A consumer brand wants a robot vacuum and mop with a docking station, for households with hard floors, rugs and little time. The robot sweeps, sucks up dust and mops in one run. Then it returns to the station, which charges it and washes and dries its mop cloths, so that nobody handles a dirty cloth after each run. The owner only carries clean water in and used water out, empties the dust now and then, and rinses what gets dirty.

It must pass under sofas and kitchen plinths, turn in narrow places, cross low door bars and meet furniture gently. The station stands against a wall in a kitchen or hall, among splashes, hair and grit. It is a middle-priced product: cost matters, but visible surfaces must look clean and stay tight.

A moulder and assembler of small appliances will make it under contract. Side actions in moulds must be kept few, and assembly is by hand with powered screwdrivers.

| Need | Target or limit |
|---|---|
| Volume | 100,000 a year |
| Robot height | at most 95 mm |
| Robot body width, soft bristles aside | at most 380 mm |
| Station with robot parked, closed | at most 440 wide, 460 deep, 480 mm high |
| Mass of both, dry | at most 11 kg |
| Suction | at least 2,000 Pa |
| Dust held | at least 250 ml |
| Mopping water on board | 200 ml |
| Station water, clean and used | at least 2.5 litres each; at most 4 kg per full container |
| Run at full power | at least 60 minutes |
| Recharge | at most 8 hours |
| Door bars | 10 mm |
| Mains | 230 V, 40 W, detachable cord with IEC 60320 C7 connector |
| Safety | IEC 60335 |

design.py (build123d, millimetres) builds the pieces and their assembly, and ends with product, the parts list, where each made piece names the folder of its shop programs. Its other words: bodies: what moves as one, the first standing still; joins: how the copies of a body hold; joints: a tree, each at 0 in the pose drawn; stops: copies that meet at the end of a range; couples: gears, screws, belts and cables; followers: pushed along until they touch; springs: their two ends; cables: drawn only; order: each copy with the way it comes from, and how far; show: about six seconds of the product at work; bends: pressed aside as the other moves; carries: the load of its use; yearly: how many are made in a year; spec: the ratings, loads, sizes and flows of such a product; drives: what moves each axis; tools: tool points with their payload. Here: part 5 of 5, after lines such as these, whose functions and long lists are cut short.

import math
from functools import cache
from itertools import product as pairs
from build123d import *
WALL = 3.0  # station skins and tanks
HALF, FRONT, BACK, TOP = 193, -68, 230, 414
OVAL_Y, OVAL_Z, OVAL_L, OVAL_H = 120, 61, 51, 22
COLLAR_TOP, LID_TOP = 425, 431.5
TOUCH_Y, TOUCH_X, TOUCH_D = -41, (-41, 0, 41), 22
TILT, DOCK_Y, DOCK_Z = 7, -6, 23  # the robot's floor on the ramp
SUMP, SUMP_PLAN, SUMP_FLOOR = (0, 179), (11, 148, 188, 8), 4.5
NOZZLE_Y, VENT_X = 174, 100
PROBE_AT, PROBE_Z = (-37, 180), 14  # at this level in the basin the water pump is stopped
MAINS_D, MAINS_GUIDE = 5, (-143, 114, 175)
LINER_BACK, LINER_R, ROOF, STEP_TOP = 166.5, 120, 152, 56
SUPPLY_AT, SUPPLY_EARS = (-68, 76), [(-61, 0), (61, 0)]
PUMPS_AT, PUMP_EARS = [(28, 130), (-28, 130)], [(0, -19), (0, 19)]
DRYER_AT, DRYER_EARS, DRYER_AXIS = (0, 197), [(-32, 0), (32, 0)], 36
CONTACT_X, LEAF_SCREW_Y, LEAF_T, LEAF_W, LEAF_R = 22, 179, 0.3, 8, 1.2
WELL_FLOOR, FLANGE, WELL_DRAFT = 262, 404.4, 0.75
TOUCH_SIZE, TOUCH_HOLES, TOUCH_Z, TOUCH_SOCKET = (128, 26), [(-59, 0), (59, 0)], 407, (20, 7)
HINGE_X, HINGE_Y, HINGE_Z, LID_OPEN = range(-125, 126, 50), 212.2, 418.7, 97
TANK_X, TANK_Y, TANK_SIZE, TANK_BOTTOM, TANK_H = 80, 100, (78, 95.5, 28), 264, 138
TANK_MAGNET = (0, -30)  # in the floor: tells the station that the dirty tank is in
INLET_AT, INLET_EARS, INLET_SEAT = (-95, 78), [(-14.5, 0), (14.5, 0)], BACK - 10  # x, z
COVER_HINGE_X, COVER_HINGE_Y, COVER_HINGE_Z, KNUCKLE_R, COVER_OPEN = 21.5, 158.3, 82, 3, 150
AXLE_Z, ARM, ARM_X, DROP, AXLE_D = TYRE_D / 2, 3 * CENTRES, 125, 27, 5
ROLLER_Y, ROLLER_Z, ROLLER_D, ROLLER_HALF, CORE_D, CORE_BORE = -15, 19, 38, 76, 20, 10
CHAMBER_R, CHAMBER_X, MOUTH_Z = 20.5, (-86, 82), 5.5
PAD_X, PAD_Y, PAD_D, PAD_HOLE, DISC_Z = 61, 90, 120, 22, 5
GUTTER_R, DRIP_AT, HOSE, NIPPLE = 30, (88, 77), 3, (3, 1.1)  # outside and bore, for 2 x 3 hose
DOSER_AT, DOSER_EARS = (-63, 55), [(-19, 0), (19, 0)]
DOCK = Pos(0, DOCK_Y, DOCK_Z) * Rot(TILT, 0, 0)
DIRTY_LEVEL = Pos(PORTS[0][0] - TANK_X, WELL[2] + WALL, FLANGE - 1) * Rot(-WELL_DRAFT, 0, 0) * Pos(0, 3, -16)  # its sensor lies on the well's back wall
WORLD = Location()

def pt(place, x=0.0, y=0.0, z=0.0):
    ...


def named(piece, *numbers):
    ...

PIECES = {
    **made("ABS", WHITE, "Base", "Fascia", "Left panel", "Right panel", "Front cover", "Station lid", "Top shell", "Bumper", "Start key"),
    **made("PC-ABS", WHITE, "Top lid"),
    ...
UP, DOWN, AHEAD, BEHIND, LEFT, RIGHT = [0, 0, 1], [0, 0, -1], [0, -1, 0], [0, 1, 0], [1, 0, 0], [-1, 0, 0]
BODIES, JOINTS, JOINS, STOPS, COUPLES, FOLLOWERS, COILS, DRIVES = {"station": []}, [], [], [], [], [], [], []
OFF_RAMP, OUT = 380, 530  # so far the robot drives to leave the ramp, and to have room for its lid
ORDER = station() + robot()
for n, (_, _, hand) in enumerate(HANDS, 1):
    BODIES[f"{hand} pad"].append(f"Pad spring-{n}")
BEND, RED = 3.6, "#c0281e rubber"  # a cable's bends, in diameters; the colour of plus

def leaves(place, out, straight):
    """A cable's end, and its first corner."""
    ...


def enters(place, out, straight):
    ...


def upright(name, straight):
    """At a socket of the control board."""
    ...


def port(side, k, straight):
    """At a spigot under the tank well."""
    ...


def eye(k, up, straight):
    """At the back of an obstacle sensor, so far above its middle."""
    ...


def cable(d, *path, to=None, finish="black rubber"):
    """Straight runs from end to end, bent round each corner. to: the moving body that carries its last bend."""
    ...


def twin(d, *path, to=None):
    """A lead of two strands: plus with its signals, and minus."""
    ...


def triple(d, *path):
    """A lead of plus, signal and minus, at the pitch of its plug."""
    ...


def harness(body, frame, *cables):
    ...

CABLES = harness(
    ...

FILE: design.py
    cable(HOSE, leaves((DOSER_AT[0] - 8, DOSER_AT[1], 42), UP, 11), enters((-DRIP_AT[0], DRIP_AT[1], 23), UP, 30), finish="clear"),
) + harness(
    "bumper", DOCK,
    *twin(1.2, eye(1, 2, 5), eye(0, 2, 5)[::-1]),
    *twin(1.2, eye(0, -2, 5), eye(2, -2, 5)[::-1]),
    *twin(1.2, eye(2, 2, 8), (-63, -145, 58), (-86, -135, 58), (-116, -110, 55), eye(3, 2, 5)[::-1]),
) + harness(
    "station", WORLD,
    cable(MAINS_D, leaves((INLET_AT[0], BACK - 16, INLET_AT[1]), AHEAD, 20), (-112, 182, MAINS_GUIDE[2]), (MAINS_GUIDE[0], 128, MAINS_GUIDE[2]), enters((-123, 90, MAINS_GUIDE[2]), RIGHT, 20)),
    *twin(3, leaves((-13, SUPPLY_AT[1], 180), LEFT, 23), upright("supply", 7)[::-1]),
    cable(1.6, upright("contacts", 7), (75, 167, 158), (23, 185, 69), enters((CONTACT_X, 183.3, 61.3), UP, 2), finish=RED),
    cable(1.6, upright("contacts", 9), (36, 130, 194), (-16, 168, 154), enters((-CONTACT_X, 183.3, 61.3), UP, 3)),
    *twin(2, upright("water pump", 25), enters((6, PUMPS_AT[0][1], 184.7), UP, 8)),
    *twin(2, upright("air pump", 26), enters((-6, PUMPS_AT[1][1], 186.2), UP, 8)),
    *twin(2, upright("dryer", 8), (72, 104, 169), (58, 173, 152), enters((28, DRYER_AT[1], 97), LEFT, 5)),
    *twin(1.6, upright("bay beacon", 7), (44, 169, 173), enters((8, 169.5, 77.5), UP, 2)),
    *twin(1.6, upright("left beacon", 7), (162, 105, 167), enters((185.2, OVAL_Y, 69), UP, 10)),
    *twin(1.6, upright("right beacon", 10), (10, 33, 175), (-160, 33, 168), (-185, 84, 152), enters((-185.2, OVAL_Y, 69), UP, 10)),
    *triple(3, upright("clean level", 10), (122, 124, 219), enters((124, 156, WELL_FLOOR - WALL - 6), DOWN, 8)),
    *triple(3, upright("dirty level", 12), (-5, 208, 245), enters(pt(DIRTY_LEVEL, 0, 0, -12), DOWN, 12)),
    *triple(3, upright("dirty tank", 40), enters((TANK_MAGNET[0] - TANK_X, TANK_Y + TANK_MAGNET[1], WELL_FLOOR - WALL - 6), DOWN, 18)),
    *triple(3, upright("probe", 34), (60, 160, 205), (-30, 182, 150), enters((*PROBE_AT, STEP_TOP + 6), UP, 30)),
    *twin(2.4, upright("touch", 3), (43, -10, 271), enters((TOUCH_SOCKET[0], TOUCH_Y + TOUCH_SOCKET[1], TOUCH_Z - 5.7), DOWN, 2)),
    cable(6, port(1, 0, 12), enters((55, 130, 180.5), LEFT, 58), finish="clear"),
    cable(6, leaves((55, 137, 168.5), LEFT, 17), (81, 173, 159), enters((PAD_X, NOZZLE_Y, STEP_TOP + 10), UP, 3), finish="clear"),
    cable(6, leaves((55, 123, 168.5), LEFT, 10), (85, 144, 173), (44, 196, 162), enters((-PAD_X, NOZZLE_Y, STEP_TOP + 10), UP, 28), finish="clear"),
    cable(6, leaves((-55, 137, 174), RIGHT, 15), port(-1, 0, 9)[::-1], finish="clear"),
    cable(6, port(1, 1, 20), enters((VENT_X, NOZZLE_Y, STEP_TOP + 10), UP, 20), finish="clear"),
    cable(11, leaves((*SUMP, STEP_TOP + 12), UP, 20), port(-1, 1, 10)[::-1], finish="clear"),
)


def running(travel, tilt, turns):
    """The robot has driven so far, and its pads have made so many turns, in the sense that pushes each worm onto its ball."""
    rolled = round(math.degrees(travel / AXLE_Z))
    return {"drive.slide": travel, "drive.turn": tilt, "left wheel": rolled, "right wheel": rolled, "left pad": -360 * turns, "right pad": 360 * turns}


SHOW = [
    {"move": {**running(0, 0, 2), "dryer": 3600}, "seconds": 1, "steady": True},
    {"move": running(187, -3.3, 3), "seconds": 1, "steady": True},
    {"move": running(OFF_RAMP, -TILT, 5), "seconds": 1, "steady": True},
    {"move": {**running(OUT, -TILT, 9), "roller": 3600, "side brush": 1080, "fan": 7200}, "seconds": 1.6, "steady": True},
    {"move": {"station lid": LID_OPEN, "robot lid": COVER_OPEN}, "seconds": 0.8},
    {"move": {"bin": 70, "dirty tank": 100}, "seconds": 0.7},
]

product = {
    "name": "Robot vacuum and mop with washing station",
    "yearly": 100000,
    "pieces": PIECES,
    "bodies": BODIES,
    "joins": JOINS,
    "joints": JOINTS,
    "stops": STOPS,
    "couples": COUPLES,
    "followers": FOLLOWERS,
    "springs": COILS,
    "drives": DRIVES,
    "bends": [["Throat-1", "Dust bin-1"], ["Tuft-1", "Base-1"], ["Tuft-2", "Base-1"], *([f"Dock contact-{n}", f"Contact plate-{n}"] for n in (1, 2))],
    "tools": [{"on": "Water tank-1", "at": pt(DOCK, 0, 138, 52), "payload_kg": 0.2}],
    "carries": [{"on": [tub], "newtons": 34} for tub in named("Tank", 1, 2)],
    "cables": CABLES,
    "order": ORDER,
    "show": SHOW,
    "spec": {
        "size": [2 * HALF, None, LID_TOP],
        "grams": 9600,
        "volts": 230,
        "watts": 40,
        "flows": [{"of": "air", "in": pt(DOCK, 0, ROLLER_Y + 14, MOUTH_Z), "out": pt(DOCK, 125, 104, 57), "bore": 8}],
    },
}
